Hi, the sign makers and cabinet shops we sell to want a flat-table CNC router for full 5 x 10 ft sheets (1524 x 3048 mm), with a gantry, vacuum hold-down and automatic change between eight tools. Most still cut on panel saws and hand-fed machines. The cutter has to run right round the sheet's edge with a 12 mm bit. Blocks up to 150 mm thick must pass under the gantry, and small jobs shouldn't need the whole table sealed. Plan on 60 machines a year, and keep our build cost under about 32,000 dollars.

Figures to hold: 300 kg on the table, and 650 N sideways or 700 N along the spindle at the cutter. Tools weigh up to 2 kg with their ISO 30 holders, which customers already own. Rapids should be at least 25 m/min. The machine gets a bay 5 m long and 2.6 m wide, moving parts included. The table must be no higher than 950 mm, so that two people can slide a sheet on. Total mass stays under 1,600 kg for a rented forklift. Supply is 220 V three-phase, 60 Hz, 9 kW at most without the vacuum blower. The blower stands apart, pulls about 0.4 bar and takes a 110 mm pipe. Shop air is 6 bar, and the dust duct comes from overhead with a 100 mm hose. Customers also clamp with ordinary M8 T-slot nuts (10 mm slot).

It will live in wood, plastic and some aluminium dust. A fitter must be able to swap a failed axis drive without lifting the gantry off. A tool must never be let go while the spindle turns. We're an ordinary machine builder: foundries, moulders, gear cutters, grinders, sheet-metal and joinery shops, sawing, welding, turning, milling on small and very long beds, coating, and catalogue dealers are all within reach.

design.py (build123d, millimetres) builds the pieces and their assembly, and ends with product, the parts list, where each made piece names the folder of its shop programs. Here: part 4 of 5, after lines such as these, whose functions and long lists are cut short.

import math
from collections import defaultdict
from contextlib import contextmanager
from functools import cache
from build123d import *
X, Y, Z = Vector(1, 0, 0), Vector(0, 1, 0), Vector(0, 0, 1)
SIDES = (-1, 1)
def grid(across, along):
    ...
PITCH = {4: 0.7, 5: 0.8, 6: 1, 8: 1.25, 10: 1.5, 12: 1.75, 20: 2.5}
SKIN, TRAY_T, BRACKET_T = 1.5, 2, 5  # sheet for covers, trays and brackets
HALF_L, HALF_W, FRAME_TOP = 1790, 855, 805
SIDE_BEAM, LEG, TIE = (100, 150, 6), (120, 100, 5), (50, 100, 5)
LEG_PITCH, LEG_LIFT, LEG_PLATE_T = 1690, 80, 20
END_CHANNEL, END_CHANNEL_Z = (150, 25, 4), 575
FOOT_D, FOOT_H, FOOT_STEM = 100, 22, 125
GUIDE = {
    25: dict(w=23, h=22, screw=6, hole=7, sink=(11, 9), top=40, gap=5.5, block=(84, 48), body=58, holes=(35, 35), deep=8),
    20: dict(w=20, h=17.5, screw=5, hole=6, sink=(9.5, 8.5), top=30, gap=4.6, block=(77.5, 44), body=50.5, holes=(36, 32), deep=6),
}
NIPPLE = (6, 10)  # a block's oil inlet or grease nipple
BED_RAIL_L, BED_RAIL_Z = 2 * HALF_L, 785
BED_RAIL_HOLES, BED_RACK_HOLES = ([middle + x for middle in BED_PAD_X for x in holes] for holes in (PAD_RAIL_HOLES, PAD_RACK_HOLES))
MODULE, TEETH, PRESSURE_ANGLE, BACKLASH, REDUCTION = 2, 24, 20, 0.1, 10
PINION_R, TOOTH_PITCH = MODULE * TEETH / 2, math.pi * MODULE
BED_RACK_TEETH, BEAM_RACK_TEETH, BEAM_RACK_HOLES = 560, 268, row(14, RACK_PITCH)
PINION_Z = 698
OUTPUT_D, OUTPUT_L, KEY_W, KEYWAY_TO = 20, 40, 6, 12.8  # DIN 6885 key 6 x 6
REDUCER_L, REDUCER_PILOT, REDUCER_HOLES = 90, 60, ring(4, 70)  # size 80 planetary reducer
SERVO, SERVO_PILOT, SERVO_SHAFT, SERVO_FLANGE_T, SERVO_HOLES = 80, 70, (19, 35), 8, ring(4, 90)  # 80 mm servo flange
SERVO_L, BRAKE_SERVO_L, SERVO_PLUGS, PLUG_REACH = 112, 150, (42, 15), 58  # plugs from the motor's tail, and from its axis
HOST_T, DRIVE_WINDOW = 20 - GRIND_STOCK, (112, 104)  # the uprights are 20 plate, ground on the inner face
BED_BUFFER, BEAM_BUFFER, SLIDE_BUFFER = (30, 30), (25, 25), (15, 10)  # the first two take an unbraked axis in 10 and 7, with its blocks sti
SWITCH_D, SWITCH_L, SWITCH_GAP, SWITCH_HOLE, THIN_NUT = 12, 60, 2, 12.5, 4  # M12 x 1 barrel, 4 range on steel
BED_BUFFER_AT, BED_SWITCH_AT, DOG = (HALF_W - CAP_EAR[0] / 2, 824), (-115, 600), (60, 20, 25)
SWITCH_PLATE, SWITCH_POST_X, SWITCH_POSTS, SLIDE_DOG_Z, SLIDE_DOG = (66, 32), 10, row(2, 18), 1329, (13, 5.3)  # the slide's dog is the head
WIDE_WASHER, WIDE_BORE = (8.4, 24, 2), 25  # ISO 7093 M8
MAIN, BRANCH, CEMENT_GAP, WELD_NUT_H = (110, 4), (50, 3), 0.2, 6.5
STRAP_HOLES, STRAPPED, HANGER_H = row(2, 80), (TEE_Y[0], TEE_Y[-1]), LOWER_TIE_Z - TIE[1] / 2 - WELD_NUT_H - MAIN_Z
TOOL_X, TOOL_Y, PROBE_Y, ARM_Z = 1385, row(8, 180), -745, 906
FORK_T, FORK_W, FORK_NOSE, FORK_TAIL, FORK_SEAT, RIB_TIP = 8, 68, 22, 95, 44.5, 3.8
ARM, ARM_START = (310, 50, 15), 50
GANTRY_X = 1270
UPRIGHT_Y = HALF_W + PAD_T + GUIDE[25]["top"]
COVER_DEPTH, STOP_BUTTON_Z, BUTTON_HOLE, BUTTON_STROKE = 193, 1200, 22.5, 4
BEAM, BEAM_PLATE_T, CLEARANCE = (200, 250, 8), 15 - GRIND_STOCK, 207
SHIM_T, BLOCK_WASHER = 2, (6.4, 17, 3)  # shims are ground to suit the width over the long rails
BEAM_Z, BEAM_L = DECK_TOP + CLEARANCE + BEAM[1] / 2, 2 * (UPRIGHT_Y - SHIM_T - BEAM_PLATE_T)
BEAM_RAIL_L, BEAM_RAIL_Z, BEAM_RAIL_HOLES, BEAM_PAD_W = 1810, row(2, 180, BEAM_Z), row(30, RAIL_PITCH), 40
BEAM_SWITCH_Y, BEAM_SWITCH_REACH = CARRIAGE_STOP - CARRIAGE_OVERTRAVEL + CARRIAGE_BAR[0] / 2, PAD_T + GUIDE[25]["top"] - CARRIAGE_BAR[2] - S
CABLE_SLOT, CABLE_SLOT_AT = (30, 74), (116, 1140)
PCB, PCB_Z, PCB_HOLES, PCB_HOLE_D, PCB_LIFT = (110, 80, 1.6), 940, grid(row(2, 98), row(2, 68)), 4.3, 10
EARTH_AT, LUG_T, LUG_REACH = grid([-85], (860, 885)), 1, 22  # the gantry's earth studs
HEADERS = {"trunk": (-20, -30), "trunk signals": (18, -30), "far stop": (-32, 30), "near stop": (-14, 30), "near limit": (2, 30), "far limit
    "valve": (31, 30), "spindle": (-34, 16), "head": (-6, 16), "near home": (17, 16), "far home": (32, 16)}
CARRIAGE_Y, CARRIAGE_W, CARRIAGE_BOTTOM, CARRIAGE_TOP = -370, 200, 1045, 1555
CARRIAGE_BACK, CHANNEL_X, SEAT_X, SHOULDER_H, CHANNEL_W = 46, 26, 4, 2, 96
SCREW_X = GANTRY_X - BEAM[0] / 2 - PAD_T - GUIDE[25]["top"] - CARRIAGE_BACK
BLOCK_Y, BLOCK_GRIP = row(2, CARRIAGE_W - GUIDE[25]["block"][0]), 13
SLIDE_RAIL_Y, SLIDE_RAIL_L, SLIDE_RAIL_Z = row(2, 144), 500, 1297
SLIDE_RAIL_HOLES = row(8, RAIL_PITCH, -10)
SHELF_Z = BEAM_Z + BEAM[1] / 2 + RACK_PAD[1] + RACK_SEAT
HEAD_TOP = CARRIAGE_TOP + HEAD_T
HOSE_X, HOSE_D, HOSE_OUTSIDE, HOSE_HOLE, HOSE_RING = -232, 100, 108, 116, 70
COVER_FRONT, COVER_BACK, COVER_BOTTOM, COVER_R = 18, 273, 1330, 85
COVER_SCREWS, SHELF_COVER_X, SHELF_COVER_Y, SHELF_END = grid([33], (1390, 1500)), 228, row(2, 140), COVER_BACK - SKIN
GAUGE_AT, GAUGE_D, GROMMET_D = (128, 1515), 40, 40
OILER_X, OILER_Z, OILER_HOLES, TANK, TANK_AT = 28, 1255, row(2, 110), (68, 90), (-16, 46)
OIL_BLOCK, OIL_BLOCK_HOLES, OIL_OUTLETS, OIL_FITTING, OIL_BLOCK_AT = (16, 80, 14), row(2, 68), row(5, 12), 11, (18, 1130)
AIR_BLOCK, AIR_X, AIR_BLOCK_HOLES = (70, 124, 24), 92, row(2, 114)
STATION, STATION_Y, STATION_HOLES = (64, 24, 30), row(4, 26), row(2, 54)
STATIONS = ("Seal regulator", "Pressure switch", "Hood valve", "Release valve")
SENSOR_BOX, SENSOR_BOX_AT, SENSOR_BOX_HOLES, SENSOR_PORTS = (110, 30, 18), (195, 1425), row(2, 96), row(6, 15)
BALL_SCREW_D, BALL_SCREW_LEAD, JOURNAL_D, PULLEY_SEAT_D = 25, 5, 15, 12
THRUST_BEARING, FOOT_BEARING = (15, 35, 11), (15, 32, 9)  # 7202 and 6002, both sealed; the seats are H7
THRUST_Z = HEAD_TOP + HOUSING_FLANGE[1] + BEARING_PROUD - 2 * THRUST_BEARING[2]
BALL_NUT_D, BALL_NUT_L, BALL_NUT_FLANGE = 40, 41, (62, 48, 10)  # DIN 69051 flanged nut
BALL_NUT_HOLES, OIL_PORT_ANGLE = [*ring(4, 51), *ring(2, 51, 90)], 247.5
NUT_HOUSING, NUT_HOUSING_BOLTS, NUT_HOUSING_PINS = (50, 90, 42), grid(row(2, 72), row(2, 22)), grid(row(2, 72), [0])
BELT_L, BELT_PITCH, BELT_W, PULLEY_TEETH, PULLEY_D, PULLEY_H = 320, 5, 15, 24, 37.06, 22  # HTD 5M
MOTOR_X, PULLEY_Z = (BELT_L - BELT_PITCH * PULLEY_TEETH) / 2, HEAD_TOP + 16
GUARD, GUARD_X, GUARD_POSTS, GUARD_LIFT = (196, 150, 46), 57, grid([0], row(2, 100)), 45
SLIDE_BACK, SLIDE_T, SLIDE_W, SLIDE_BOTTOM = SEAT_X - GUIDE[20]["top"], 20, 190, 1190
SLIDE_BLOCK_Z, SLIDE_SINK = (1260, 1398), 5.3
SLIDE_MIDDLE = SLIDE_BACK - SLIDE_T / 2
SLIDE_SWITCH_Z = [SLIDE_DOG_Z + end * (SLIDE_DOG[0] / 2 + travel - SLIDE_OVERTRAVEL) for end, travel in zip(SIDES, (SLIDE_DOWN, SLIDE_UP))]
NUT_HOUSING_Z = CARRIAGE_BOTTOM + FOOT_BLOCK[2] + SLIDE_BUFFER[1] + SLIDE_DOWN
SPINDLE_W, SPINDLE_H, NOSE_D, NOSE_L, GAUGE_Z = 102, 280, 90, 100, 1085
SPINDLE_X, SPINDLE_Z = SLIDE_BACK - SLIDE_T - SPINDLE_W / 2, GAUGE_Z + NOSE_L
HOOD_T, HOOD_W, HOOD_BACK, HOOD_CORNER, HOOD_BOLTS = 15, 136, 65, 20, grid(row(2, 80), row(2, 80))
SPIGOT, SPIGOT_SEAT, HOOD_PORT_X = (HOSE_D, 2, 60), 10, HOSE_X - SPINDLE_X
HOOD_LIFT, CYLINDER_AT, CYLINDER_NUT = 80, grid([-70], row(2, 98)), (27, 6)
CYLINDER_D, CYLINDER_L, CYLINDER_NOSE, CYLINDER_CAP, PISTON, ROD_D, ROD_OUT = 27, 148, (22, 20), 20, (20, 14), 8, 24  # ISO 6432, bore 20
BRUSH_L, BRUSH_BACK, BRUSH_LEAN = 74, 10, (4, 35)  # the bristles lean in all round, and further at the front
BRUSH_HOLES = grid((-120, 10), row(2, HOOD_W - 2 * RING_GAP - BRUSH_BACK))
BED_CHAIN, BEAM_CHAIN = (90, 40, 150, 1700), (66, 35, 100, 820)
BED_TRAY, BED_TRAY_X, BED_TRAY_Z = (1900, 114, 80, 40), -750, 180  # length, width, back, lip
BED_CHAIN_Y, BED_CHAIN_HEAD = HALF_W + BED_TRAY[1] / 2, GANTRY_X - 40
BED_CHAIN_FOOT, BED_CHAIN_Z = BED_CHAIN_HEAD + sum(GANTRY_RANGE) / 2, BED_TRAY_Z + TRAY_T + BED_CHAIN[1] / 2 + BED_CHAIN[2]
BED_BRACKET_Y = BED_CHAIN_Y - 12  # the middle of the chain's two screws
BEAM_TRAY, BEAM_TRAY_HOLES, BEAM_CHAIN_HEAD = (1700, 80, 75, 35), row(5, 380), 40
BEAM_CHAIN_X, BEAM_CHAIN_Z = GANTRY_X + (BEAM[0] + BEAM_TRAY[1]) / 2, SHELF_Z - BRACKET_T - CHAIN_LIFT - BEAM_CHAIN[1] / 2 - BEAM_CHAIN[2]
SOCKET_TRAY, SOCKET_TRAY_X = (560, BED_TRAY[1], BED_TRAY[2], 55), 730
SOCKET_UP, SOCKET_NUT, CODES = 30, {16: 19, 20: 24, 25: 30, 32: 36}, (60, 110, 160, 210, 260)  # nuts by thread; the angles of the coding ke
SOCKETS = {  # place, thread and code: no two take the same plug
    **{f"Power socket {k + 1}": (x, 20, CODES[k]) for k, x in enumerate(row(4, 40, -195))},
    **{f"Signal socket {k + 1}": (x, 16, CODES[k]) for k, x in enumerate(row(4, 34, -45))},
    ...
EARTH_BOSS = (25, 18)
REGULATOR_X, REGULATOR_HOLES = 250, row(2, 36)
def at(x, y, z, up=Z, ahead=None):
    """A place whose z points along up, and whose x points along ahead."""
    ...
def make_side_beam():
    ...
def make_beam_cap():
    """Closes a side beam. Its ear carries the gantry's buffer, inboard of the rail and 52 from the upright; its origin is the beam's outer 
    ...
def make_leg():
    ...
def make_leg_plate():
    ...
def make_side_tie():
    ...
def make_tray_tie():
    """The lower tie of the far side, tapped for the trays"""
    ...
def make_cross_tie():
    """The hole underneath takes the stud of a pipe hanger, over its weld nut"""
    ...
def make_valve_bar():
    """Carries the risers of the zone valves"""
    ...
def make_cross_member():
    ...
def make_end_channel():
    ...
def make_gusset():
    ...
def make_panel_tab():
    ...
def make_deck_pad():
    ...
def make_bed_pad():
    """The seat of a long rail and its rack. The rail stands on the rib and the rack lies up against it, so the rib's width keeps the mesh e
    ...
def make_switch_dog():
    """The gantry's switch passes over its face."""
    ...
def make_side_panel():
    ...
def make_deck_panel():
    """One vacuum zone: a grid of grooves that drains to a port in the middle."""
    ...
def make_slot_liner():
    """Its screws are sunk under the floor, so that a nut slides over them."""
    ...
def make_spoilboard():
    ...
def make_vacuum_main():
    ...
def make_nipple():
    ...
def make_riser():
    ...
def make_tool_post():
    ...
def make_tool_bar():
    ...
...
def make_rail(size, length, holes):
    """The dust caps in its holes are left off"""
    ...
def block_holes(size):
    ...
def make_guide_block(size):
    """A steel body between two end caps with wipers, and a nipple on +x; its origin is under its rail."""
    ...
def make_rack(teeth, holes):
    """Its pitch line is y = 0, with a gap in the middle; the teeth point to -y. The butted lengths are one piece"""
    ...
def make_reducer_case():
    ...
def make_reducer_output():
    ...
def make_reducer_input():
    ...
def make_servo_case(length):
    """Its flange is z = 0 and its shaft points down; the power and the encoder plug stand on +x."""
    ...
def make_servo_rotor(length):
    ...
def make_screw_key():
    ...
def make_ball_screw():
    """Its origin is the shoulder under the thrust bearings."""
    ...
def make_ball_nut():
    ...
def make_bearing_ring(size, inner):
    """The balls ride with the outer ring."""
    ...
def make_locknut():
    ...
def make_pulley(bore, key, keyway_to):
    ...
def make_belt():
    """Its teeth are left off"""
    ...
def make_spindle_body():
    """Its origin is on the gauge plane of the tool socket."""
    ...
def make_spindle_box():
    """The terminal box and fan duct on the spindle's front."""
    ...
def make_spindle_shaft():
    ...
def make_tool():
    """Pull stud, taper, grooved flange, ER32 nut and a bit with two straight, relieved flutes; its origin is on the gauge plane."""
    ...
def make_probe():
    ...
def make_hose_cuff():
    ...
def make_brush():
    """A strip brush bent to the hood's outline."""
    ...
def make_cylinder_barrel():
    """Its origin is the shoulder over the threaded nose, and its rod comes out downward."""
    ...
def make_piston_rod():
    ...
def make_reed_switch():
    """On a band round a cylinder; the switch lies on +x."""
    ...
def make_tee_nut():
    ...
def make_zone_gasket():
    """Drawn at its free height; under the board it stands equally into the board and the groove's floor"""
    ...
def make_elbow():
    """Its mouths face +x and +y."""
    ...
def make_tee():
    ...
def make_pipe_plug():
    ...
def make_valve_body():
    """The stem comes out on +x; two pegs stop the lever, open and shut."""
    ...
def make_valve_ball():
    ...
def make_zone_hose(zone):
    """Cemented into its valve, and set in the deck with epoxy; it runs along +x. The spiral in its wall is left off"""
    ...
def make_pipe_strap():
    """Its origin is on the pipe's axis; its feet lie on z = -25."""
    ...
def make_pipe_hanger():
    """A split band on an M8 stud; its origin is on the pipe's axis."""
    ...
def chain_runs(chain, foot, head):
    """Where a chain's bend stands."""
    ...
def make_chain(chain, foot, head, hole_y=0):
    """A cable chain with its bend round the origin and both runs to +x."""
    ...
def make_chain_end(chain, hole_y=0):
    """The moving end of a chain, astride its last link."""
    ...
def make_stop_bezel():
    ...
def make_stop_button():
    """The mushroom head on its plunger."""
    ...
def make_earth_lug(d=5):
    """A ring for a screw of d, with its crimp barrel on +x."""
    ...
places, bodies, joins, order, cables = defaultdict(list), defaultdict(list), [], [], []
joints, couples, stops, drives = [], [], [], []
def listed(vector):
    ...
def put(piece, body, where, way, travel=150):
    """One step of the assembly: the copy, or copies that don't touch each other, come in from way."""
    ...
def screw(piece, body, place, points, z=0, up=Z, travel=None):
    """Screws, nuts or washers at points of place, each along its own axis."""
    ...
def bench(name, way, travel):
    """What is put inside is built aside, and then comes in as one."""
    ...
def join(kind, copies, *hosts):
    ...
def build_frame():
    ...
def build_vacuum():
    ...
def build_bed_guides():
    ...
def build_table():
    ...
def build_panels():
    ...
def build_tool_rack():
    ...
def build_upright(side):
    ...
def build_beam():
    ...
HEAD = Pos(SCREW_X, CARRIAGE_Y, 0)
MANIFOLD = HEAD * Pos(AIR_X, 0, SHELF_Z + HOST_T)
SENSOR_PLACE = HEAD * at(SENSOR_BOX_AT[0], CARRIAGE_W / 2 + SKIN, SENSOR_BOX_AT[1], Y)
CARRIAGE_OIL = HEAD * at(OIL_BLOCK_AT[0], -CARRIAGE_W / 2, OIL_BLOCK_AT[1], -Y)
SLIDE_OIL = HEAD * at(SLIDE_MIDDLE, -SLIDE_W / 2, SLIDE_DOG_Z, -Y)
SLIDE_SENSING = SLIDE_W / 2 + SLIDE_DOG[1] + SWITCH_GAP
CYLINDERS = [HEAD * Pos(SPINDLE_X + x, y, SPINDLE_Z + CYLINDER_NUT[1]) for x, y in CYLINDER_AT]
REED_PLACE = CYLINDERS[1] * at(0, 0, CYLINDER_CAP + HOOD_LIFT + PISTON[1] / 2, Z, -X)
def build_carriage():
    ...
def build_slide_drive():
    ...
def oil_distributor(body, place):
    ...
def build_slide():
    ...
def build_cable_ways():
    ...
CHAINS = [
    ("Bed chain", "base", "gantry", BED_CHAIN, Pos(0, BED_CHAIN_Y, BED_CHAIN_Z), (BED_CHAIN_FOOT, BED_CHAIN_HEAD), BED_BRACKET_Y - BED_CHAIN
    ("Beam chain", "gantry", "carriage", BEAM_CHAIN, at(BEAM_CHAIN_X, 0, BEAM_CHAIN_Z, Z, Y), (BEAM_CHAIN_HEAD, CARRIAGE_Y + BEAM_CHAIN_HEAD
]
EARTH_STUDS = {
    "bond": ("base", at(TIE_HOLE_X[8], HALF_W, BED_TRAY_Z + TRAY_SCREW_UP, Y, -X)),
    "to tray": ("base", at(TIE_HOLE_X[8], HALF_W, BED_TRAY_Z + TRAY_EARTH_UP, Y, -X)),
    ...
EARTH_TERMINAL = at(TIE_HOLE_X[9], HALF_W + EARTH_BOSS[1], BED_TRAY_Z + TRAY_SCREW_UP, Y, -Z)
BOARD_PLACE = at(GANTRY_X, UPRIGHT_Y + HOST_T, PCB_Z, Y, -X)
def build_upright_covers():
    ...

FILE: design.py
def build_head_covers():
    w = CARRIAGE_W / 2
    with bench("far cheek", Y, 100):
        cheek = put("Far cheek", "carriage", HEAD * at(0, w + SKIN, COVER_BOTTOM, -Y), Y)
        join("snap", put("Grommet", "carriage", [HEAD * at(x, w, z, Y) for x, z in GROMMET_AT], Y, 20), cheek)
        put("Sensor box", "carriage", SENSOR_PLACE, Y, 30)
        screw("Screw M4x25", "carriage", SENSOR_PLACE, grid(SENSOR_BOX_HOLES, [0]), SENSOR_BOX[2])
        screw("Nylon nut M4", "carriage", SENSOR_PLACE, grid(SENSOR_BOX_HOLES, [0]), -SKIN, -Z)
    with bench("head cover", -Y, 250):
        back = put("Cover back", "carriage", HEAD * Pos(0, 0, COVER_BOTTOM), Z)
        join("weld", put("Near cheek", "carriage", HEAD * at(0, -w, COVER_BOTTOM, -Y), -Y), back)
        gauge = HEAD * at(GAUGE_AT[0], -w - SKIN, GAUGE_AT[1], -Y)
        put("Air gauge", "carriage", gauge, -Y, 40)
        put("Gauge ring", "carriage", gauge * at(0, 0, -SKIN, -Z), Y, 40)
    screw("Button screw M5x10", "carriage", HEAD, [(COVER_BACK, y, SHELF_Z + HOST_T / 2) for y in SHELF_COVER_Y], up=X)
    for side in SIDES:
        screw("Button screw M5x10", "carriage", HEAD, [(x, side * (w + SKIN), z) for x, z in (*COVER_SCREWS, (SHELF_COVER_X, SHELF_Z + HOST_T / 2))], up=Y * side)
    screw("Guard spacer", "carriage", HEAD, GUARD_POSTS, HEAD_TOP)
    put("Belt guard", "carriage", HEAD * at(GUARD_X, 0, HEAD_TOP + GUARD_LIFT + SKIN, -Z), Z, 60)
    screw("Button screw M5x8", "carriage", HEAD, GUARD_POSTS, HEAD_TOP + GUARD_LIFT + SKIN)
    oiler = HEAD * at(OILER_X, -w, OILER_Z, -Y)
    put("Oiler", "carriage", oiler, -Y)
    screw("Button screw M5x16", "carriage", oiler, grid([0], OILER_HOLES), 6, travel=100)
    oil_distributor("carriage", CARRIAGE_OIL)


def build():
    build_frame()
    build_bed_guides()
    build_vacuum()
    build_table()
    build_panels()
    build_tool_rack()
    gantry = [build_upright(side) for side in SIDES]
    build_beam()
    cross = build_carriage()
    lift = build_slide_drive()
    spindle, cylinders = build_slide()
    build_head_covers()
    build_cable_ways()
    build_upright_covers()
    # Each servo gives 2.4 N m, and 7.2 at its peak; reducers and the ball screw pass on 90%
    push = 2.4 * REDUCTION * 0.9 / (PINION_R / 1000)
    thrust = round(2.4 * 0.9 * 2 * math.pi / (BALL_SCREW_LEAD / 1000), -2)
    drives.extend({"joint": "gantry", "by": motor, "rated": push, "peak": 3 * push, "speed": 508} for motor in gantry)
    drives.append({"joint": "carriage", "by": cross, "rated": push, "peak": 3 * push, "speed": 508})
    drives.append({"joint": "slide", "by": lift, "rated": thrust, "peak": 3 * thrust, "speed": 170, "brake": True})
    drives.append({"joint": "spindle", "by": spindle, "rated": 4.8, "peak": 6, "speed": 24000 * 6})
    pull = round(0.6 * math.pi / 4 * (PISTON[0] ** 2 - ROD_D ** 2))  # at 6 bar
    drives.extend({"joint": "hood", "by": cylinder, "rated": pull, "peak": pull, "speed": 200} for cylinder in cylinders)


# ---- Cables and hoses

POWER, ENCODER, SENSOR, AIR = (9, "#e0701c rubber"), (7, "#3a3d42 rubber"), (4, "black rubber"), (8, "#2a7fd0 plastic")
SPINDLE_POWER, TRUNK, SIGNAL, STOP_LEAD, OIL = (14, "#14284f rubber"), (12, "grey rubber"), (7, "grey rubber"), (6, "black rubber"), (4, "#d8c890 plastic")
EARTH, MAIN_EARTH = (5, "green and yellow plastic"), (7, "green and yellow plastic")


def lead(kind, *runs):
    """A cable along straights with round corners. A run is a body and its points; a fourth figure is that corner's radius."""
    d, finish = kind
    marks = [(body, Vector(*p[:3]), p[3] if len(p) > 3 else 4 * d) for body, points in runs for p in points]
    ways = [(b[1] - a[1]).normalized() for a, b in zip(marks, marks[1:])]
    through = [(*marks[0][:2], ways[0])]
    for (body, corner, radius), before, after in zip(marks[1:], ways, ways[1:]):
        half = math.radians(before.get_angle(after)) / 2
        back, inward = max(radius * math.tan(half), 1), radius / math.cos(half) - radius
        arc = [(corner - before * back, before), (corner + after * back, after)]
        if half > 0.5:
            arc.insert(1, (corner + (after - before).normalized() * inward, (before + after).normalized()))
        through.extend((body, point, way) for point, way in arc if (point - through[-1][1]).length > 1)
    through.append((*marks[-1][:2], ways[-1]))
    cables.append({"d": d, "finish": finish, "through": [[body, listed(point), listed(way)] for body, point, way in through]})


def in_chain(index, lane, layer):
    """The fixed and the moving run of a cable in a chain; lane is across it, layer outward."""
    _, fixed, moving, chain, place, (foot, head), _ = CHAINS[index]
    bend, r = chain_runs(chain, foot, head)[0], chain[2] + layer
    here = lambda x, z: spot(place, x, lane, z)
    return (fixed, [here(foot + 60, -r), (*here(bend - r, -r), r), (*here(bend - r, r), r)]), (moving, [here(head + 30, r)])


def socket_tail(name):
    return SOCKET_TRAY_X + SOCKETS[name][0], HALF_W + SOCKET_TRAY[1] - 26, BED_TRAY_Z + SOCKET_UP


def spot(place, x, y, z):
    return tuple((place * Pos(x, y, z)).position)


def to_gantry(start, lane, layer):
    """From the socket tray through the long chain, and up into the far cover. Gives the runs, and where the cable rises."""
    fixed, moving = in_chain(0, lane, layer)
    y, z = HALF_W + 22 + lane / 3, BED_TRAY_Z + SOCKET_UP - layer
    x, riser_y = GANTRY_X + 100 - layer, UPRIGHT_Y + 100 + lane
    tray_run = ("base", [*start, (start[-1][0], y, z), (SOCKET_TRAY_X - 360, y, z)])
    return [tray_run, fixed, moving, ("gantry", [(x, riser_y, moving[1][0][2])])], x, riser_y


def to_head(riser_y, lane, layer):
    """Through the far upright's slot, along the beam's tray and through the cross chain."""
    fixed, moving = in_chain(1, lane, layer)
    x, z = GANTRY_X + CABLE_SLOT_AT[0] + layer, CABLE_SLOT_AT[1] + lane
    turn = (BEAM_CHAIN_X - lane, CARRIAGE_Y + 190, moving[1][0][2])
    return ("gantry", [(x, riser_y, z), (x, UPRIGHT_Y - 100, z)]), fixed, ("carriage", [turn])


def across(dx, dz, side=1):
    """Through the beam, from the far cover to the near one."""
    return [(GANTRY_X + dx, s * (UPRIGHT_Y + 100), BEAM_Z + dz) for s in (side, -side)]


def on_head(x, y, z, *radius):
    return SCREW_X + x, CARRIAGE_Y + y, z, *radius


def header(name, rise):
    """The plug on the junction board, and a point over it."""
    return [spot(BOARD_PLACE, *HEADERS[name], PCB_LIFT + PCB[2] + z) for z in (0, rise)]


def lay_motor_cables():
    for name, kind, plug, layer in zip(("Power", "Signal"), (POWER, ENCODER), SERVO_PLUGS, (6, -6)):
        y, bend = UPRIGHT_Y + REDUCER_L + SERVO_L - plug, PLUG_REACH + 50
        far, near, cross, lift = (to_gantry([socket_tail(f"{name} socket {k + 1}")], lane, layer) for k, lane in enumerate((15, 4, -7, -18)))
        runs, x, riser_y = far
        under = PINION_Z - 100
        lead(kind, *runs, ("gantry", [(x, riser_y, under), (GANTRY_X - bend, y, under), (GANTRY_X - bend, y, PINION_Z), (GANTRY_X - PLUG_REACH, y, PINION_Z)]))
        runs, x, riser_y = near
        down = [(GANTRY_X + bend, -y, BEAM_Z - 120), (GANTRY_X + bend, -y, PINION_Z), (GANTRY_X + PLUG_REACH, -y, PINION_Z)]
        lead(kind, *runs, ("gantry", [(x, riser_y, BEAM_Z - 120), *across(layer, -12), *down]))
        for (runs, _, riser_y), lane, (x, z), sense in zip((cross, lift), (5, -5), GROMMET_AT, (-1, 1)):
            off = sense * (plug - sum(SERVO_PLUGS) / 2)
            into = [on_head(x, 190, z + off / 2), on_head(x, CARRIAGE_W / 2 - 12, z + off / 2), on_head(x, PLUG_REACH, z + off)]
            lead(kind, *runs, *to_head(riser_y, lane, layer), ("carriage", into))


SPINDLE_TOP = SPINDLE_Z + SPINDLE_H


def over_head(x, y, lift, top=SPINDLE_TOP, start=(200, 170)):
    """The slack loop over the head plate, and down through its window to the spindle's top."""
    loop = [on_head(*start, HEAD_TOP + lift), on_head(SPINDLE_X + x, y, HEAD_TOP + lift + 60)]
    return ("carriage", loop), ("slide", [on_head(SPINDLE_X + x, y, top)])


def through_cheek(dx, dz, reach):
    """Through the air lines' grommet, from inside the head cover to reach from the head's middle."""
    x, z = GROMMET_AT[2]
    return [on_head(x + dx, CARRIAGE_W / 2 - 8, z + dz), on_head(x + dx, reach, z + dz)]


def box_port(number):
    """A point over a plug of the sensor box, and the plug."""
    return [spot(SENSOR_PLACE, SENSOR_PORTS[number], 0, SENSOR_BOX[2] + z) for z in (55, 8)]


def station_lead(name, dx, dz):
    """From the plug of a valve or switch on the manifold, over its top and out through the cheek."""
    y, z = STATION_Y[STATIONS.index(name)], AIR_BLOCK[2] + STATION[2] + 2
    return [spot(MANIFOLD, 8 + dx / 2, y, z - 2), (*spot(MANIFOLD, 8 + dx / 2, y + 14, z + 2), 12), spot(MANIFOLD, dx, 62, z + 2), *through_cheek(dx, dz, 150)]


def lay_head_cables():
    runs, _, riser_y = to_gantry([socket_tail("Spindle socket")], 30, 0)
    lead(SPINDLE_POWER, *runs, *to_head(riser_y, 18, 0), *over_head(0, 24, 50, SPINDLE_TOP + 14))
    runs, x, riser_y = to_gantry([socket_tail("Trunk socket")], -30, 6)
    lead(TRUNK, *runs, ("gantry", [(x, riser_y, PCB_Z - 120), *header("trunk", 60)[::-1]]))  # its cores end in two plugs
    ends = {
        "spindle": (SIGNAL, -15, -6, over_head(0, -24, 70, SPINDLE_TOP + 14)),
        "valve": (SENSOR, -23, 4, [("carriage", station_lead("Release valve", 9, 9)[::-1])]),
        "head": (SIGNAL, -23, -5, [("carriage", box_port(5))]),
    }
    for name, (kind, lane, layer, end) in ends.items():
        plug, over = header(name, 55)
        lead(kind, ("gantry", [plug, over]), *to_head(over[1], lane, layer), *end)
    for number, (name, dx, dz) in enumerate((("Hood valve", 0, 11), ("Pressure switch", -9, 9))):
        lead(SENSOR, ("carriage", [*station_lead(name, dx, dz), *box_port(4 - number)]))
    for number, z in enumerate(SLIDE_SWITCH_Z):
        tail = [on_head(SLIDE_MIDDLE, SLIDE_SENSING + SWITCH_L + y, z) for y in (0, 25 + 6 * number)]
        lead(SENSOR, ("carriage", [*tail, on_head(20, SLIDE_SENSING + SWITCH_L + 25, SENSOR_BOX_AT[1] - 10 * number), *box_port(2 - number)]))
    down = [spot(REED_PLACE, CYLINDER_D / 2 + 3, 0, z) for z in (80, 12)]
    lead(SENSOR, ("carriage", box_port(0)[::-1]), *over_head(-55, 40, 30, SPINDLE_TOP - 60, (150, 156)), ("slide", down))


def lay_switch_cables():
    back = UPRIGHT_Y + HOST_T + COVER_DEPTH - SKIN - 48
    for side, name in zip(SIDES, ("near", "far")):
        tail = (GANTRY_X - BEAM[0] / 2 - BEAM_SWITCH_REACH + SWITCH_L, side * BEAM_SWITCH_Y, BEAM_Z)
        lane = GANTRY_X - 18 + 3 * side
        lead(SENSOR, ("gantry", [*header(f"{name} limit", 70), (lane, UPRIGHT_Y + 100, BEAM_Z), (lane, *tail[1:]), tail]))
        tail = (GANTRY_X + BED_SWITCH_AT[0], side * (HALF_W + DOG[2] + SWITCH_GAP + SWITCH_L), BED_SWITCH_AT[1])
        drop = [(tail[0], side * (UPRIGHT_Y + 75), PCB_Z), (tail[0], side * (UPRIGHT_Y + 75), tail[2]), tail]
        lead(SENSOR, ("gantry", [*header(f"{name} home", 60), *(across(-8, 14) if side < 0 else []), *drop]))
        terminal = (GANTRY_X, side * (back + 20), STOP_BUTTON_Z + 22)
        arch = [(GANTRY_X + 45, side * (UPRIGHT_Y + 100), STOP_BUTTON_Z + 70), (*terminal[:2], STOP_BUTTON_Z + 70), terminal]
        lead(STOP_LEAD, ("gantry", [*header(f"{name} stop", 70), *(across(10, 8) if side < 0 else []), *arch]))
    # The probe's lead: along its arm and the back of the end channel, down the far leg and along the frame
    x, y, z = socket_tail("Probe socket")
    back_x, wall_y, low, arm_top = LEG_PITCH + LEG[0] / 2 + END_CHANNEL[1] + 7, HALF_W + 9, BED_TRAY_Z + BED_TRAY[2] + 10, ARM_Z + ARM[2]
    along_arm = [(TOOL_X + 20, PROBE_Y, arm_top + 20), (TOOL_X + FORK_TAIL + 10, PROBE_Y, arm_top + 20), (TOOL_X + FORK_TAIL + 60, PROBE_Y + 12, arm_top + 3)]
    down = [(HALF_L + 5, PROBE_Y + 12, arm_top + 3), (HALF_L + 5, PROBE_Y + 12, END_CHANNEL_Z + 40), (back_x, wall_y, END_CHANNEL_Z - 40)]
    lead(SENSOR, ("base", [*along_arm, *down, (LEG_PITCH, wall_y, END_CHANNEL_Z - 90), (LEG_PITCH, wall_y, low), (x + 90, wall_y, low), (x, wall_y + 40, z), (x, y, z)]))


def lay_earth_wires():
    lug = lambda stud, out: spot(EARTH_STUDS[stud][1], LUG_REACH + out, 0, LUG_T + 3)
    runs, x, riser_y = to_gantry([lug("bond", 0), (*lug("bond", 60), 15)], 22, -11)
    lead(EARTH, *runs, ("gantry", [(x, riser_y, EARTH_AT[0][1]), lug("gantry", 50), lug("gantry", 0)]))
    rise = [lug("to slide", 0), lug("to slide", 30), (GANTRY_X + 80, UPRIGHT_Y + 70, EARTH_AT[1][1])]
    bight = [on_head(280, 200, SHELF_Z + 10), on_head(30, 205, SHELF_Z + 10), on_head(-80, 170, 1150, 30)]
    lead(EARTH, ("gantry", rise), *to_head(UPRIGHT_Y + 70, 22, -9), ("carriage", bight), ("slide", [lug("slide", 40), lug("slide", 0)]))
    lead(EARTH, ("slide", [lug("to hood", 0), lug("to hood", 45), on_head(-95, 135, SPINDLE_Z - 35), lug("hood", 45), lug("hood", 0)]))
    lead(EARTH, ("base", [lug("to tray", 0), lug("to tray", 25), lug("tray", 130), lug("tray", 0)]))
    x, y, z = spot(EARTH_TERMINAL, LUG_REACH, 0, LUG_T + 4.5)
    lead(MAIN_EARTH, ("base", [(x, y, z), (x, y, MAIN_EARTH[0] / 2), (x, y + 150, MAIN_EARTH[0] / 2)]))


def lay_air_hoses():
    """The supply gallery always feeds the gauge, the pressure switch and, at 1.5 bar, the spindle's air seal.
    The release valve works the drawbar's piston and the blast that cleans the taper; the hood valve works both cylinders."""
    def port(x, dx, dz, reach):
        start = [spot(MANIFOLD, x, AIR_BLOCK[1] / 2 + y, AIR_BLOCK[2] / 2) for y in (0, 9)]
        return [*start, *through_cheek(dx, dz, reach)]

    regulator = SOCKET_TRAY_X + REGULATOR_X
    feed = [(regulator + x, HALF_W + SOCKET_TRAY[1] + 22, BED_TRAY_Z + SOCKET_UP) for x in (26, 110)]
    runs, _, riser_y = to_gantry(feed, -30, -6)
    lead(AIR, *runs, *to_head(riser_y, -15, 6), ("carriage", port(5, 3, -12, 180)[::-1]))
    thin, rise = (4, AIR[1]), lambda k: (40 - 7 * k, 140)
    for k, (d, x, dx, dz, tap_at) in enumerate(((6, -7, -6, -10, (-25, 0)), (4, 27, 12, -6, (-25, -30)), (4, 16, 6, -3, (25, 0)))):  # piston, blast, seal
        lead((d, AIR[1]), ("carriage", port(x, dx, dz, 140)), *over_head(*tap_at, 40, start=rise(k)))
    r, side, front = CYLINDER_D / 2, CYLINDER_AT[1][1], -SPINDLE_W / 2 - 4
    lower = [spot(CYLINDERS[1], r - 8, r + 5, 120), spot(CYLINDERS[1], -r - 22, r + 5, 50), spot(CYLINDERS[1], -r - 22, 0, 10), spot(CYLINDERS[1], -r, 0, 10)]
    lead(thin, ("carriage", port(-28, -13, -5, 140)), *over_head(front + 4, side + 1, 30, SPINDLE_TOP - 60, rise(3)), ("slide", lower))
    lead(thin, ("slide", [spot(CYLINDERS[0], 0, r, 10), spot(CYLINDERS[1], 0, -r, 10)]))
    lead(thin, ("carriage", port(-17, -6, -2, 140)), *over_head(front, 0, 30, SPINDLE_TOP - 10, rise(4)))
    arch = [[spot(place, 0, 0, CYLINDER_L), spot(place, 0, 0, CYLINDER_L + 25), on_head(SPINDLE_X + front, end * (side - 3), SPINDLE_TOP - 60),
        on_head(SPINDLE_X + front, end * (side - 3), SPINDLE_TOP - 10)] for place, end in zip(CYLINDERS, SIDES)]
    lead(thin, ("slide", arch[0] + arch[1][::-1]))
    gauge_x, gauge_z = GAUGE_AT
    start = [spot(MANIFOLD, 20, -AIR_BLOCK[1] / 2 - y, AIR_BLOCK[2] / 2 + z) for y, z in ((0, 0), (20, 0), (20, 45))]
    behind = [on_head(gauge_x, -55, gauge_z - 45), on_head(gauge_x, -55, gauge_z), on_head(gauge_x, 22 - CARRIAGE_W / 2 - SKIN, gauge_z)]
    lead(thin, ("carriage", start + behind))


def lay_oil_lines():
    """The pump feeds two metering distributors: one for the four cross blocks, one for the slide's four blocks and the ball nut.
    The long rails' blocks have grease nipples in the open, and the racks are greased with a brush."""
    x, y, z = OILER_X + TANK_AT[0], -CARRIAGE_W / 2 - TANK_AT[1], OILER_Z - TANK[1] / 2
    half, level = OIL_BLOCK[0] / 2, OIL_BLOCK[2] / 2
    inlet = [spot(CARRIAGE_OIL, -half - reach, 0, level) for reach in (22, 0)]
    lead(OIL, ("carriage", [on_head(x, y + 8, z), on_head(x, y + 8, z - 30), (*inlet[0][:2], z - 55), *inlet]))
    inlet = [spot(SLIDE_OIL, 0, -OIL_BLOCK[1] / 2 - reach, level) for reach in (40, 0)]
    bight = [on_head(x, y - 8, z), on_head(x, y - 8, CARRIAGE_BOTTOM + 30, 24), on_head(SLIDE_MIDDLE - 10, y + 20, CARRIAGE_BOTTOM + 30, 24)]
    lead(OIL, ("carriage", bight), ("slide", inlet))
    behind, between = CARRIAGE_BACK + 3, BLOCK_Y[1] - GUIDE[25]["block"][0] / 2 - NIPPLE[1] / 2
    for (end, rail_z), side in grid(zip(SIDES, BEAM_RAIL_Z), SIDES):
        start = spot(CARRIAGE_OIL, half + OIL_FITTING, OIL_OUTLETS[2 + end + (side > 0)], level)
        run_z = start[2] if end < 0 else rail_z - 38 - 3 * side
        corners = [(SCREW_X + behind, start[1], z, 12) for z in dict.fromkeys((start[2], run_z))]
        lead(OIL, ("carriage", [start, *corners, on_head(behind, side * between, run_z), on_head(behind + 3, side * between, rail_z - end * NIPPLE[0] / 2)]))
    lane = SEAT_X - GUIDE[20]["top"] + NIPPLE[0]
    low, high = (z - end * (GUIDE[20]["block"][0] / 2 + NIPPLE[1]) for z, end in zip(SLIDE_BLOCK_Z, SIDES))
    near, far = SLIDE_RAIL_Y
    nut = [spot(HEAD * Rot(0, 0, OIL_PORT_ANGLE), BALL_NUT_FLANGE[0] / 2 + reach, 0, NUT_HOUSING_Z + NUT_HOUSING[2] + BALL_NUT_FLANGE[2] / 2) for reach in (14, 4)]
    z = [SLIDE_DOG_Z + outlet for outlet in OIL_OUTLETS]
    ends = ([on_head(lane, near - NIPPLE[0] / 2, z[0])], [on_head(lane, near + 10, z[1]), *nut], [on_head(lane, far, z[2]), on_head(lane, far, low)],
        [on_head(lane, far - 40, z[3]), on_head(lane, far - NIPPLE[0] / 2, high + 4)], [on_head(lane, near - NIPPLE[0] / 2, z[4])])
    for height, end in zip(z, ends):
        lead(OIL, ("slide", [on_head(lane, -SLIDE_W / 2 - level + NIPPLE[0] / 2, height), *end]))


def lay_dust_hose():
    """Up through the head plate, down in a bight, and up to the shop's duct."""
    cuff = on_head(HOSE_X, 0, SPINDLE_Z + SPIGOT[2] - SPIGOT_SEAT)
    bight = [on_head(HOSE_X, 0, 1715, 60), on_head(-820, 0, 1205, 330)]
    lead((HOSE_OUTSIDE, "#e4dfd2 plastic"), ("slide", [cuff]), ("carriage", bight), ("base", [on_head(-1210, 0, 2300)]))


def lay_cables():
    lay_motor_cables()
    lay_head_cables()
    lay_switch_cables()
    lay_earth_wires()
    lay_air_hoses()
    lay_oil_lines()
    lay_dust_hose()


# ---- Materials, finishes and catalogue names

def thread(d, start, end, pitch=None, male=False):
    return {"male": male, "d": d, "pitch": pitch or PITCH[d], "from": list(start), "to": list(end)}


def tapped(d, points, z, depth):
    return [thread(d, (x, y, z), (x, y, z + depth)) for x, y in points]


def block_threads(size):
    return tapped(GUIDE[size]["screw"], block_holes(size), GUIDE[size]["top"], -GUIDE[size]["deep"])


def sold(name, finish, grams, material="steel", **more):
    return {"bought": name, "finish": finish, "material": material, "grams": grams, **more}


def buffer_entry(d, length, stud):
    name = f"polyurethane buffer {d} x {length}, 90 Shore A, stud M{stud}"
    return sold(name, "black rubber", d * length // 25, "TPU", threads=[thread(stud, (0, 0, -8), (0, 0, 0), male=True)])


def hose_entry(length):
    return sold(f"spiral PVC suction hose 50 x 43, cut {length} long", PIPE, round(0.68 * length), "TPE")


def socket_entry(name):
    _, d, code = SOCKETS[name]
    poles = {"Power": "6 poles, 630 V 15 A", "Signal": "12 poles, 60 V 3 A", "Spindle": "4 poles, 630 V 40 A", "Trunk": "26 poles, 60 V 5 A", "Probe": "4 poles, 60 V 3 A"}
    text = f"panel socket with cable gland, IP67, thread M{d}, {poles[name.split()[0]]}, coded {code} degrees"
    return sold(text, "nickel", d * d // 6, "brass", threads=[thread(d, (0, 0, -16), (0, 0, 0), 1.5, male=True)])


def pulley_entry(bore, grams):
    set_screw = thread(4, (-16, 0, PULLEY_H / 2), (-bore / 2, 0, PULLEY_H / 2))
    return sold(f"timing pulley HTD 5M, 24 teeth, bore {bore} with keyway", "aluminium", grams, "aluminium", threads=[set_screw])


def spacer_entry(d, length):
    return sold(f"hexagon spacer M{d} x {length}, male and female", "nickel", round(d * length / 12), "brass",
        threads=[thread(d, (0, 0, -8), (0, 0, 0), male=True), *tapped(d, [(0, 0)], length, -8)])


STEEL, SHEET, ALLOY = "mild steel S235", "steel DC01", "aluminium 6061-T6"
FRAME, PALE, BLUE, BRIGHT_BLUE, PIPE = "#92959a paint", "#ccd4dc paint", "#00488a paint", "#007de5 paint", "#d8d8d6 plastic"
BED_GUIDE, BEAM_GUIDE, SLIDE_GUIDE = (
    f"linear guide size {size}, rail {length} long with two sealed blocks" for size, length in ((25, BED_RAIL_L), (25, BEAM_RAIL_L), (20, SLIDE_RAIL_L))
)
BED_CARRIER, BEAM_CARRIER = (f"cable chain {width} x {height}, radius {radius}, with end brackets and tie combs" for width, height, radius, _ in (BED_CHAIN, BEAM_CHAIN))
STOP_HEAD = "latching mushroom head 50, for a 22 mm hole"
REDUCER = "planetary reducer size 80, 10:1"
SERVO_MOTOR = "AC servo motor 220 V 750 W, 2.4 N m, 3000 rpm, 2500-line encoder"
BRAKE_MOTOR = SERVO_MOTOR + ", 24 V spring brake"
BALL_SCREW = "ball screw 25 x 5 with flanged nut and wipers, ends machined"
SPINDLE = "tool-changing spindle motor ISO 30, 220 V 6 kW, 24000 rpm, with fan, drawbar, air seal, taper blast, clamp and speed sensors and thermal switch"
AIR_CYLINDER = f"double-acting air cylinder ISO 6432, bore 20, stroke {HOOD_LIFT}, magnetic piston, tapped rod"
THRUST_PAIR = "sealed angular contact ball bearing 7202 B 2RS, one of a pair matched back to back with light preload"
SEALED_BEARING = "sealed ball bearing 6002 2RS"

MADE = {
    "Side beam": (STEEL, FRAME),
    "Beam cap": (STEEL, FRAME),
    "Leg": (STEEL, FRAME),
    "Leg plate": (STEEL, FRAME),
    "Side tie": (STEEL, FRAME),
    "Tray tie": (STEEL, FRAME),
    "Cross tie": (STEEL, FRAME),
    "Valve bar": (STEEL, FRAME),
    "Cross member": (STEEL, FRAME),
    "End channel": (STEEL, FRAME),
    "Gusset": (STEEL, FRAME),
    "Panel tab": (STEEL, FRAME),
    "Deck pad": (STEEL, "steel"),
    "Bed pad": (STEEL, "steel"),
    "Switch dog": (STEEL, FRAME),
    "Side panel": (SHEET, FRAME),
    "Deck panel": ("phenolic laminate", "#46525e plastic"),
    "Slot liner": ("aluminium 6063-T6", "aluminium"),
    "Spoilboard": ("MDF", "spruce"),
    "Vacuum main": ("PVC", PIPE),
    "Nipple": ("PVC", PIPE),
    "Riser": ("PVC", PIPE),
    "Tool post": ("free-cutting steel 11SMnPb30", "zinc steel"),
    "Tool bar": (STEEL, "white paint"),
    "Tool arm": (ALLOY, "white paint"),
    "Tool fork": ("acetal (POM)", "white plastic"),
    "Drive plate": (ALLOY, "aluminium"),
    "Pinion guard": ("acetal (POM)", "black plastic"),
    "Jack lug": (STEEL, "blackened steel"),
    "Pinion": ("case-hardening steel 16MnCr5", "steel"),
    "Shaft washer": (STEEL, "zinc steel"),
    "Near upright": (STEEL, BLUE),
    "Far upright": (STEEL, BLUE),
    "Upright rib": (STEEL, BLUE),
    "Gantry bar": (STEEL, "blackened steel"),
    "Upright cover": (SHEET, BLUE),
    "Beam": (STEEL, PALE),
    "Beam plate": (STEEL, PALE),
    "Beam shim": (STEEL, "steel"),
    "Diaphragm": (STEEL, PALE),
    "Beam pad": (STEEL, "steel"),
    "Rack pad": (STEEL, "steel"),
    "Carriage plate": (ALLOY, "#1c3468 paint"),
    "Carriage bar": (STEEL, "blackened steel"),
    "Shelf": (ALLOY, "aluminium"),
    "Head plate": (ALLOY, "aluminium"),
    "Foot block": (ALLOY, "aluminium"),
    "Switch plate": (STEEL, "zinc steel"),
    "Bearing housing": ("free-cutting steel 11SMnPb30", "blackened steel"),
    "Bearing cap": (STEEL, "blackened steel"),
    "Motor plate": (STEEL, "zinc steel"),
    "Belt guard": (SHEET, "#141c30 paint"),
    "Near cheek": (SHEET, BRIGHT_BLUE),
    "Far cheek": (SHEET, BRIGHT_BLUE),
    "Cover back": (SHEET, BRIGHT_BLUE),
    "Slide plate": (ALLOY, "aluminium"),
    "Nut housing": (ALLOY, "aluminium"),
    "Hood plate": (ALLOY, "aluminium"),
    "Hood skirt": (SHEET, "black paint"),
    "Brush ring": (STEEL, "black paint"),
    "Hose spigot": ("aluminium 6063-T6", "aluminium"),
    "Bed tray": (SHEET, FRAME),
    "Socket tray": (SHEET, FRAME),
    "Beam tray": (SHEET, PALE),
    "Bed bracket": (STEEL, "zinc steel"),
    "Beam bracket": (STEEL, "zinc steel"),
    "Junction board": ("FR4", "green plastic"),
}
BOUGHT = {
    "Levelling foot": sold("levelling foot 100, stem M20", "blackened steel", 900, threads=[thread(20, (0, 0, FOOT_STEM), (0, 0, FOOT_H + 14), male=True)]),
    "Bed rail": sold(BED_GUIDE, "steel", 11400),
    "Bed block": sold(BED_GUIDE, "steel", 510, threads=block_threads(25)),

    "Beam rail": sold(BEAM_GUIDE, "steel", 5800),
    "Beam block": sold(BEAM_GUIDE, "steel", 510, threads=block_threads(25)),
    "Slide rail": sold(SLIDE_GUIDE, "steel", 1100),
    "Slide block": sold(SLIDE_GUIDE, "steel", 300, threads=block_threads(20)),
    "Bed rack": sold("hardened rack, module 2, 24 x 24, 3519 long", "blackened steel", 14200),
    "Beam rack": sold("hardened rack, module 2, 24 x 24, 1684 long", "blackened steel", 6800),
    "Reducer case": sold(REDUCER, "blackened steel", 1500, threads=[*tapped(6, REDUCER_HOLES, 0, 10), *tapped(6, SERVO_HOLES, REDUCER_L, -15)]),
    "Reducer output": sold(REDUCER, "steel", 600, threads=tapped(6, [(0, 0)], -OUTPUT_L, 16)),
    "Reducer input": sold(REDUCER, "steel", 200),
    "Servo case": sold(SERVO_MOTOR, "black paint", 1700),
    "Servo rotor": sold(SERVO_MOTOR, "steel", 700),
    "Brake servo case": sold(BRAKE_MOTOR, "black paint", 2400),
    "Brake servo rotor": sold(BRAKE_MOTOR, "steel", 800),
    "Ball screw": sold(BALL_SCREW, "steel", 1900, threads=[thread(JOURNAL_D, (0, 0, PULLEY_Z - THRUST_Z), (0, 0, 2 * THRUST_BEARING[2] - 2), 1, male=True)]),
    "Ball nut": sold(BALL_SCREW, "steel", 400),
    "Thrust bearing outer ring": sold(THRUST_PAIR, "steel", 30),
    "Thrust bearing inner ring": sold(THRUST_PAIR, "steel", 15),
    "Foot bearing outer ring": sold(SEALED_BEARING, "steel", 21),
    "Foot bearing inner ring": sold(SEALED_BEARING, "steel", 10),
    "Locknut": sold("self-locking bearing nut M15 x 1", "blackened steel", 18, threads=[thread(JOURNAL_D, (0, 0, 0), (0, 0, 8), 1)]),
    "Screw key": sold("parallel key DIN 6885 A 4 x 4 x 16", "steel", 2),
    "Screw pulley": pulley_entry(PULLEY_SEAT_D, 55),
    "Motor pulley": pulley_entry(SERVO_SHAFT[0], 45),
    "Belt": sold("timing belt HTD 320-5M-15", "black rubber", 20, "rubber"),
    "Spindle body": sold(SPINDLE, "aluminium", 17500, "aluminium", threads=tapped(5, HOOD_BOLTS, NOSE_L, 13)),
    "Spindle box": sold(SPINDLE, "black plastic", 900, "PA6"),
    "Spindle shaft": sold(SPINDLE, "steel", 5600),
    "Tool": sold("tool holder ISO 30 with pull stud, ER32 collet and a 12 mm carbide router bit", "steel", 950),
    "Probe": sold("tool length probe 24 V", "steel", 450),
    "Hose cuff": sold("hose cuff 100 with band clamp", "#e4dfd2 plastic", 90, "TPU"),
    "Brush": sold("strip brush, nylon bristles 64 long", "black rubber", 220, "PA6", threads=tapped(4, BRUSH_HOLES, 0, 1 - BRUSH_BACK)),
    "Cylinder barrel": sold(AIR_CYLINDER, "steel", 170, threads=[thread(CYLINDER_NOSE[0], (0, 0, -CYLINDER_NOSE[1]), (0, 0, 0), 1.5, male=True)]),
    "Piston rod": sold(AIR_CYLINDER, "chrome", 60, threads=tapped(4, [(0, 0)], -ROD_OUT - HOOD_LIFT, 13)),
    "Cylinder nut": sold("cylinder nose nut M22 x 1.5", "zinc steel", 12, threads=[thread(CYLINDER_NOSE[0], (0, 0, 0), (0, 0, CYLINDER_NUT[1]), 1.5)]),
    "Reed switch": sold("cylinder reed switch 24 V 50 mA with band clamp", "black plastic", 15, "PA6"),
    "T-nut": sold("T-slot nut DIN 508 M8 x 10", "blackened steel", 14, threads=tapped(8, [(0, 0)], 5.5, -11.5)),
    "Zone gasket": sold("EPDM foam cord 6 x 8.5", "black rubber", 70, "foam"),
    "Elbow": sold("PVC elbow 110", PIPE, 920, "PVC"),
    "Tee": sold("PVC reducing tee 110 x 50", PIPE, 830, "PVC"),
    "Pipe plug": sold("PVC plug 110", PIPE, 250, "PVC"),
    "Valve body": sold("PVC ball valve 50", PIPE, 400, "PVC"),
    "Valve ball": sold("PVC ball valve 50", "#c0281e plastic", 130, "PVC"),
    "Zone 1 hose": hose_entry(450),
    "Zone 2 hose": hose_entry(770),
    "Zone 3 hose": hose_entry(1255),
    "Zone 4 hose": hose_entry(1785),
    "Zone 5 hose": hose_entry(2280),
    "Zone 6 hose": hose_entry(2810),
    "Pipe strap": sold("pipe clip 50, two holes", "zinc steel", 55),
    "Pipe hanger": sold("pipe clamp 110 on a stud M8", "zinc steel", 280, threads=[thread(8, (0, 0, HANGER_H + 10), (0, 0, HANGER_H), male=True)]),
    "Bed buffer": buffer_entry(*BED_BUFFER, 8),
    "Beam buffer": buffer_entry(*BEAM_BUFFER, 6),
    "Slide buffer": buffer_entry(*SLIDE_BUFFER, 4),
    "Limit switch": sold("inductive sensor M12 x 1, flush, 4 mm range, 24 V 10 mA, normally closed", "nickel", 25, "brass",
        threads=[thread(SWITCH_D, (0, 0, 0.5), (0, 0, SWITCH_L - 6), 1, male=True)]),
    "Switch nut": sold("sensor nut M12 x 1", "nickel", 4, "brass", threads=[thread(SWITCH_D, (0, 0, 0), (0, 0, 4), 1)]),
    "Bed chain": sold(BED_CARRIER, "black plastic", 2600, "PA6"),
    "Bed chain end": sold(BED_CARRIER, "black plastic", 30, "PA6"),
    "Beam chain": sold(BEAM_CARRIER, "black plastic", 1000, "PA6"),
    "Beam chain end": sold(BEAM_CARRIER, "black plastic", 25, "PA6"),
    "Stop bezel": sold(STOP_HEAD, "black plastic", 12, "PA6", threads=[thread(22, (0, 0, -16), (0, 0, 0), 1, male=True)]),
    "Stop button": sold(STOP_HEAD, "#a01828 plastic", 30, "PA6"),
    "Earth lug": sold("earth ring lug M5, 6 mm2", "tin", 3, "copper"),
    "Lock washer": sold("serrated lock washer DIN 6798 M5", "zinc steel", 0.4),
    "Earth boss": sold("weld-on earthing boss M8", "steel", 60, threads=tapped(8, [(0, 0)], 0, EARTH_BOSS[1])),
    "Main earth lug": sold("earth ring lug M8, 10 mm2", "tin", 7, "copper"),
    "Lock washer M8": sold("serrated lock washer DIN 6798 M8", "zinc steel", 1),
    "Wide washer": sold("large washer ISO 7093 M8", "zinc steel", 6),
    "Block washer": sold("hardened washer DIN 6340 M6", "blackened steel", 4),
    "Weld nut": sold("weld nut DIN 929 M8", FRAME, 6, threads=tapped(8, [(0, 0)], 0, WELD_NUT_H)),
    "Sunk screw M6x16": {"bought": "ISO10642 M6x16"},
    "Sunk screw M5x16": {"bought": "ISO10642 M5x16"},
    "Nylon screw M8x25": sold("nylon countersunk screw M8 x 25", "white plastic", 2, "PA6", threads=[thread(8, (0, 0, -25), (0, 0, -5), male=True)]),
    "Bolt M8x16": {"bought": "ISO4017 M8x16"},
    "Contact block": sold("emergency stop contact block, 2 NC, 24 V 3 A", "black plastic", 45, "PA6", threads=[thread(22, (0, 0, 0), (0, 0, -16), 1)]),
    **{name: socket_entry(name) for name in SOCKETS},
    **{f"Socket nut M{d}": sold(f"gland locknut M{d} x 1.5", "nickel", d // 3, "brass", threads=[thread(d, (0, 0, 0), (0, 0, THIN_NUT), 1.5)]) for d in SOCKET_NUT},
    "Air regulator": sold("air filter and regulator G1/4, 10 bar, with gauge", "aluminium", 350, "aluminium", threads=tapped(5, grid(REGULATOR_HOLES, [0]), 0, 10)),
    "Air manifold": sold("pneumatic manifold, four stations, with push-in fittings", "aluminium", 450, "aluminium",
        threads=tapped(4, grid(STATION_HOLES, STATION_Y), AIR_BLOCK[2], -10)),
    "Seal regulator": sold("manifold air regulator, set to 1.5 bar", "aluminium", 70, "aluminium"),
    "Pressure switch": sold("manifold pressure switch 24 V 0.1 A, opens under 5 bar", "aluminium", 60, "aluminium"),
    "Hood valve": sold("solenoid valve 5/2, 24 V 3 W", "aluminium", 90, "aluminium"),
    "Release valve": sold("solenoid valve 3/2, normally closed, 24 V 3 W", "aluminium", 90, "aluminium"),
    "Sensor box": sold("passive sensor distribution box 24 V, five M8 ports and a main lead, IP67", "black plastic", 90, "PA6"),
    "Oil distributor": sold("metering oil distributor, five outlets", "brass", 120, "brass"),
    "Slot grommet": sold("oval grommet for a 30 x 74 slot", "black rubber", 10, "rubber"),
    "Air gauge": sold("panel pressure gauge 40, 10 bar", "black plastic", 70, "ABS", threads=[thread(GAUGE_D, (0, 0, -22), (0, 0, 0), 1.5, male=True)]),
    "Gauge ring": sold("ring nut M40 x 1.5", "black plastic", 5, "PA6", threads=[thread(GAUGE_D, (0, 0, 0), (0, 0, 6), 1.5)]),
    "Grommet": sold("grommet for a 40 mm hole", "black rubber", 5, "rubber"),
    "Oiler": sold("hand lubricator 0.25 l", "#6a0f24 plastic", 550, "PA6"),
    "Board spacer": spacer_entry(4, PCB_LIFT),
    "Guard spacer": spacer_entry(5, GUARD_LIFT),
    "Dowel": {"bought": "ISO2338 10x35"},
    "Pin": {"bought": "ISO2338 6x20"},
    "Set screw": {"bought": "ISO4026 M4x6"},
    "Jack screw": {"bought": "ISO4026 M6x30"},
    "Thin nut M6": {"bought": "ISO4035 M6"},
    "Nylon nut M4": {"bought": "ISO10511 M4"},
    "Nylon nut M5": {"bought": "ISO7040 M5"},
    "Nut M20": {"bought": "ISO4032 M20"},
    "Washer M5": {"bought": "ISO7089 M5"},
    "Washer M6": {"bought": "ISO7089 M6"},
}


def copies(piece, shape):
    return [place * shape for place in places[piece]]


if __name__ == "__main__":
    build()
    lay_cables()
    assembly = Compound(children=[
        *copies("Side beam", make_side_beam()),  # Side beam
        *copies("Beam cap", make_beam_cap()),  # Beam cap
        *copies("Leg", make_leg()),  # Leg
        *copies("Leg plate", make_leg_plate()),  # Leg plate
        *copies("Side tie", make_side_tie()),  # Side tie
        *copies("Tray tie", make_tray_tie()),  # Tray tie
        *copies("Cross tie", make_cross_tie()),  # Cross tie
        *copies("Valve bar", make_valve_bar()),  # Valve bar
        *copies("Cross member", make_cross_member()),  # Cross member
        *copies("End channel", make_end_channel()),  # End channel
        *copies("Gusset", make_gusset()),  # Gusset
        *copies("Panel tab", make_panel_tab()),  # Panel tab
        *copies("Deck pad", make_deck_pad()),  # Deck pad
        *copies("Bed pad", make_bed_pad()),  # Bed pad
        *copies("Switch dog", make_switch_dog()),  # Switch dog
        *copies("Side panel", make_side_panel()),  # Side panel
        *copies("Deck panel", make_deck_panel()),  # Deck panel
        *copies("Slot liner", make_slot_liner()),  # Slot liner
        *copies("Spoilboard", make_spoilboard()),  # Spoilboard
        *copies("Vacuum main", make_vacuum_main()),  # Vacuum main
        *copies("Nipple", make_nipple()),  # Nipple
        *copies("Riser", make_riser()),  # Riser
        *copies("Tool post", make_tool_post()),  # Tool post
        *copies("Tool bar", make_tool_bar()),  # Tool bar
        *copies("Tool arm", make_tool_arm()),  # Tool arm
        *copies("Tool fork", make_tool_fork()),  # Tool fork
        *copies("Drive plate", make_drive_plate()),  # Drive plate
        *copies("Pinion guard", make_pinion_guard()),  # Pinion guard
        *copies("Jack lug", make_jack_lug()),  # Jack lug
        *copies("Pinion", make_pinion()),  # Pinion
        *copies("Shaft washer", make_shaft_washer()),  # Shaft washer
        *copies("Near upright", make_near_upright()),  # Near upright
        *copies("Far upright", make_far_upright()),  # Far upright
        *copies("Upright rib", make_upright_rib()),  # Upright rib
        *copies("Gantry bar", make_gantry_bar()),  # Gantry bar
        *copies("Upright cover", make_upright_cover()),  # Upright cover
        *copies("Beam", make_beam()),  # Beam
        *copies("Beam plate", make_beam_plate()),  # Beam plate
        *copies("Beam shim", make_beam_shim()),  # Beam shim
        *copies("Diaphragm", make_diaphragm()),  # Diaphragm
        *copies("Beam pad", make_beam_pad()),  # Beam pad
        *copies("Rack pad", make_rack_pad()),  # Rack pad
        *copies("Carriage plate", make_carriage_plate()),  # Carriage plate
        *copies("Carriage bar", make_carriage_bar()),  # Carriage bar
        *copies("Shelf", make_shelf()),  # Shelf
        *copies("Head plate", make_head_plate()),  # Head plate
        *copies("Foot block", make_foot_block()),  # Foot block
        *copies("Switch plate", make_switch_plate()),  # Switch plate
        *copies("Bearing housing", make_bearing_housing()),  # Bearing housing
        *copies("Bearing cap", make_bearing_cap()),  # Bearing cap
        *copies("Motor plate", make_motor_plate()),  # Motor plate
        *copies("Belt guard", make_belt_guard()),  # Belt guard
        *copies("Near cheek", make_near_cheek()),  # Near cheek
        *copies("Far cheek", make_far_cheek()),  # Far cheek
        *copies("Cover back", make_cover_back()),  # Cover back
        *copies("Slide plate", make_slide_plate()),  # Slide plate
        *copies("Nut housing", make_nut_housing()),  # Nut housing
        *copies("Hood plate", make_hood_plate()),  # Hood plate
        *copies("Hood skirt", make_hood_skirt()),  # Hood skirt
        *copies("Brush ring", make_brush_ring()),  # Brush ring
        *copies("Hose spigot", make_hose_spigot()),  # Hose spigot
        *copies("Bed tray", make_bed_tray()),  # Bed tray
        *copies("Socket tray", make_socket_tray()),  # Socket tray
        *copies("Beam tray", make_beam_tray()),  # Beam tray
        *copies("Bed bracket", make_bed_bracket()),  # Bed bracket
        *copies("Beam bracket", make_beam_bracket()),  # Beam bracket
        *copies("Junction board", make_junction_board()),  # Junction board
        *copies("Levelling foot", make_levelling_foot()),  # Levelling foot
        *copies("Bed rail", make_rail(25, BED_RAIL_L, BED_RAIL_HOLES)),  # Bed rail
        *copies("Bed block", make_guide_block(25)),  # Bed block
        *copies("Beam rail", make_rail(25, BEAM_RAIL_L, BEAM_RAIL_HOLES)),  # Beam rail
        *copies("Beam block", make_guide_block(25)),  # Beam block
        *copies("Slide rail", make_rail(20, SLIDE_RAIL_L, SLIDE_RAIL_HOLES)),  # Slide rail
        *copies("Slide block", make_guide_block(20)),  # Slide block
        *copies("Bed rack", make_rack(BED_RACK_TEETH, BED_RACK_HOLES)),  # Bed rack
        *copies("Beam rack", make_rack(BEAM_RACK_TEETH, BEAM_RACK_HOLES)),  # Beam rack
        *copies("Reducer case", make_reducer_case()),  # Reducer case
        *copies("Reducer output", make_reducer_output()),  # Reducer output
        *copies("Reducer input", make_reducer_input()),  # Reducer input
        *copies("Servo case", make_servo_case(SERVO_L)),  # Servo case
        *copies("Servo rotor", make_servo_rotor(SERVO_L)),  # Servo rotor
        *copies("Brake servo case", make_servo_case(BRAKE_SERVO_L)),  # Brake servo case
        *copies("Brake servo rotor", make_servo_rotor(BRAKE_SERVO_L)),  # Brake servo rotor
        *copies("Ball screw", make_ball_screw()),  # Ball screw
        *copies("Ball nut", make_ball_nut()),  # Ball nut
        *copies("Thrust bearing outer ring", make_bearing_ring(THRUST_BEARING, False)),  # Thrust bearing outer ring
        *copies("Thrust bearing inner ring", make_bearing_ring(THRUST_BEARING, True)),  # Thrust bearing inner ring
        *copies("Foot bearing outer ring", make_bearing_ring(FOOT_BEARING, False)),  # Foot bearing outer ring
        *copies("Foot bearing inner ring", make_bearing_ring(FOOT_BEARING, True)),  # Foot bearing inner ring
        *copies("Locknut", make_locknut()),  # Locknut
        *copies("Screw key", make_screw_key()),  # Screw key
        *copies("Screw pulley", make_pulley(PULLEY_SEAT_D, 4, 7.8)),  # Screw pulley
        *copies("Motor pulley", make_pulley(SERVO_SHAFT[0], KEY_W, 12.3)),  # Motor pulley
        *copies("Belt", make_belt()),  # Belt
        *copies("Spindle body", make_spindle_body()),  # Spindle body
        *copies("Spindle box", make_spindle_box()),  # Spindle box
        *copies("Spindle shaft", make_spindle_shaft()),  # Spindle shaft
        *copies("Tool", make_tool()),  # Tool
        *copies("Probe", make_probe()),  # Probe
        *copies("Hose cuff", make_hose_cuff()),  # Hose cuff
        *copies("Brush", make_brush()),  # Brush
        *copies("Cylinder barrel", make_cylinder_barrel()),  # Cylinder barrel
        *copies("Piston rod", make_piston_rod()),  # Piston rod
        *copies("Cylinder nut", make_nut(CYLINDER_NOSE[0], *CYLINDER_NUT)),  # Cylinder nut
        *copies("Reed switch", make_reed_switch()),  # Reed switch
        *copies("T-nut", make_tee_nut()),  # T-nut
        *copies("Zone gasket", make_zone_gasket()),  # Zone gasket
        *copies("Elbow", make_elbow()),  # Elbow
        *copies("Tee", make_tee()),  # Tee
        *copies("Pipe plug", make_pipe_plug()),  # Pipe plug
        *copies("Valve body", make_valve_body()),  # Valve body
        *copies("Valve ball", make_valve_ball()),  # Valve ball
        *copies("Zone 1 hose", make_zone_hose(0)),  # Zone 1 hose
        *copies("Zone 2 hose", make_zone_hose(1)),  # Zone 2 hose
        *copies("Zone 3 hose", make_zone_hose(2)),  # Zone 3 hose
        *copies("Zone 4 hose", make_zone_hose(3)),  # Zone 4 hose
        *copies("Zone 5 hose", make_zone_hose(4)),  # Zone 5 hose
        *copies("Zone 6 hose", make_zone_hose(5)),  # Zone 6 hose
        *copies("Pipe strap", make_pipe_strap()),  # Pipe strap
        *copies("Pipe hanger", make_pipe_hanger()),  # Pipe hanger
        *copies("Bed buffer", make_buffer(*BED_BUFFER, 8)),  # Bed buffer
        *copies("Beam buffer", make_buffer(*BEAM_BUFFER, 6)),  # Beam buffer
        *copies("Slide buffer", make_buffer(*SLIDE_BUFFER, 4)),  # Slide buffer
        *copies("Limit switch", make_limit_switch()),  # Limit switch
        *copies("Switch nut", make_nut(SWITCH_D, 17, THIN_NUT)),  # Switch nut
        *copies("Bed chain", make_chain(BED_CHAIN, BED_CHAIN_FOOT, BED_CHAIN_HEAD, BED_BRACKET_Y - BED_CHAIN_Y)),  # Bed chain
        *copies("Bed chain end", make_chain_end(BED_CHAIN, BED_BRACKET_Y - BED_CHAIN_Y)),  # Bed chain end
        *copies("Beam chain", make_chain(BEAM_CHAIN, BEAM_CHAIN_HEAD, CARRIAGE_Y + BEAM_CHAIN_HEAD)),  # Beam chain
        *copies("Beam chain end", make_chain_end(BEAM_CHAIN)),  # Beam chain end
        *copies("Stop bezel", make_stop_bezel()),  # Stop bezel
        *copies("Stop button", make_stop_button()),  # Stop button
        *copies("Earth lug", make_earth_lug()),  # Earth lug
        *copies("Lock washer", make_ring(5.3, 10, LUG_T)),  # Lock washer
        *copies("Earth boss", make_ring(8, *EARTH_BOSS)),  # Earth boss
        *copies("Main earth lug", make_earth_lug(8)),  # Main earth lug
        *copies("Lock washer M8", make_ring(8.4, 15, LUG_T)),  # Lock washer M8
        *copies("Wide washer", make_ring(*WIDE_WASHER)),  # Wide washer
        *copies("Block washer", make_ring(*BLOCK_WASHER)),  # Block washer
        *copies("Weld nut", make_nut(8, 14, WELD_NUT_H)),  # Weld nut
        *copies("Sunk screw M6x16", make_sunk_screw(6, 16)),  # Sunk screw M6x16
        *copies("Sunk screw M5x16", make_sunk_screw(5, 16)),  # Sunk screw M5x16
        *copies("Nylon screw M8x25", make_sunk_screw(8, 25)),  # Nylon screw M8x25
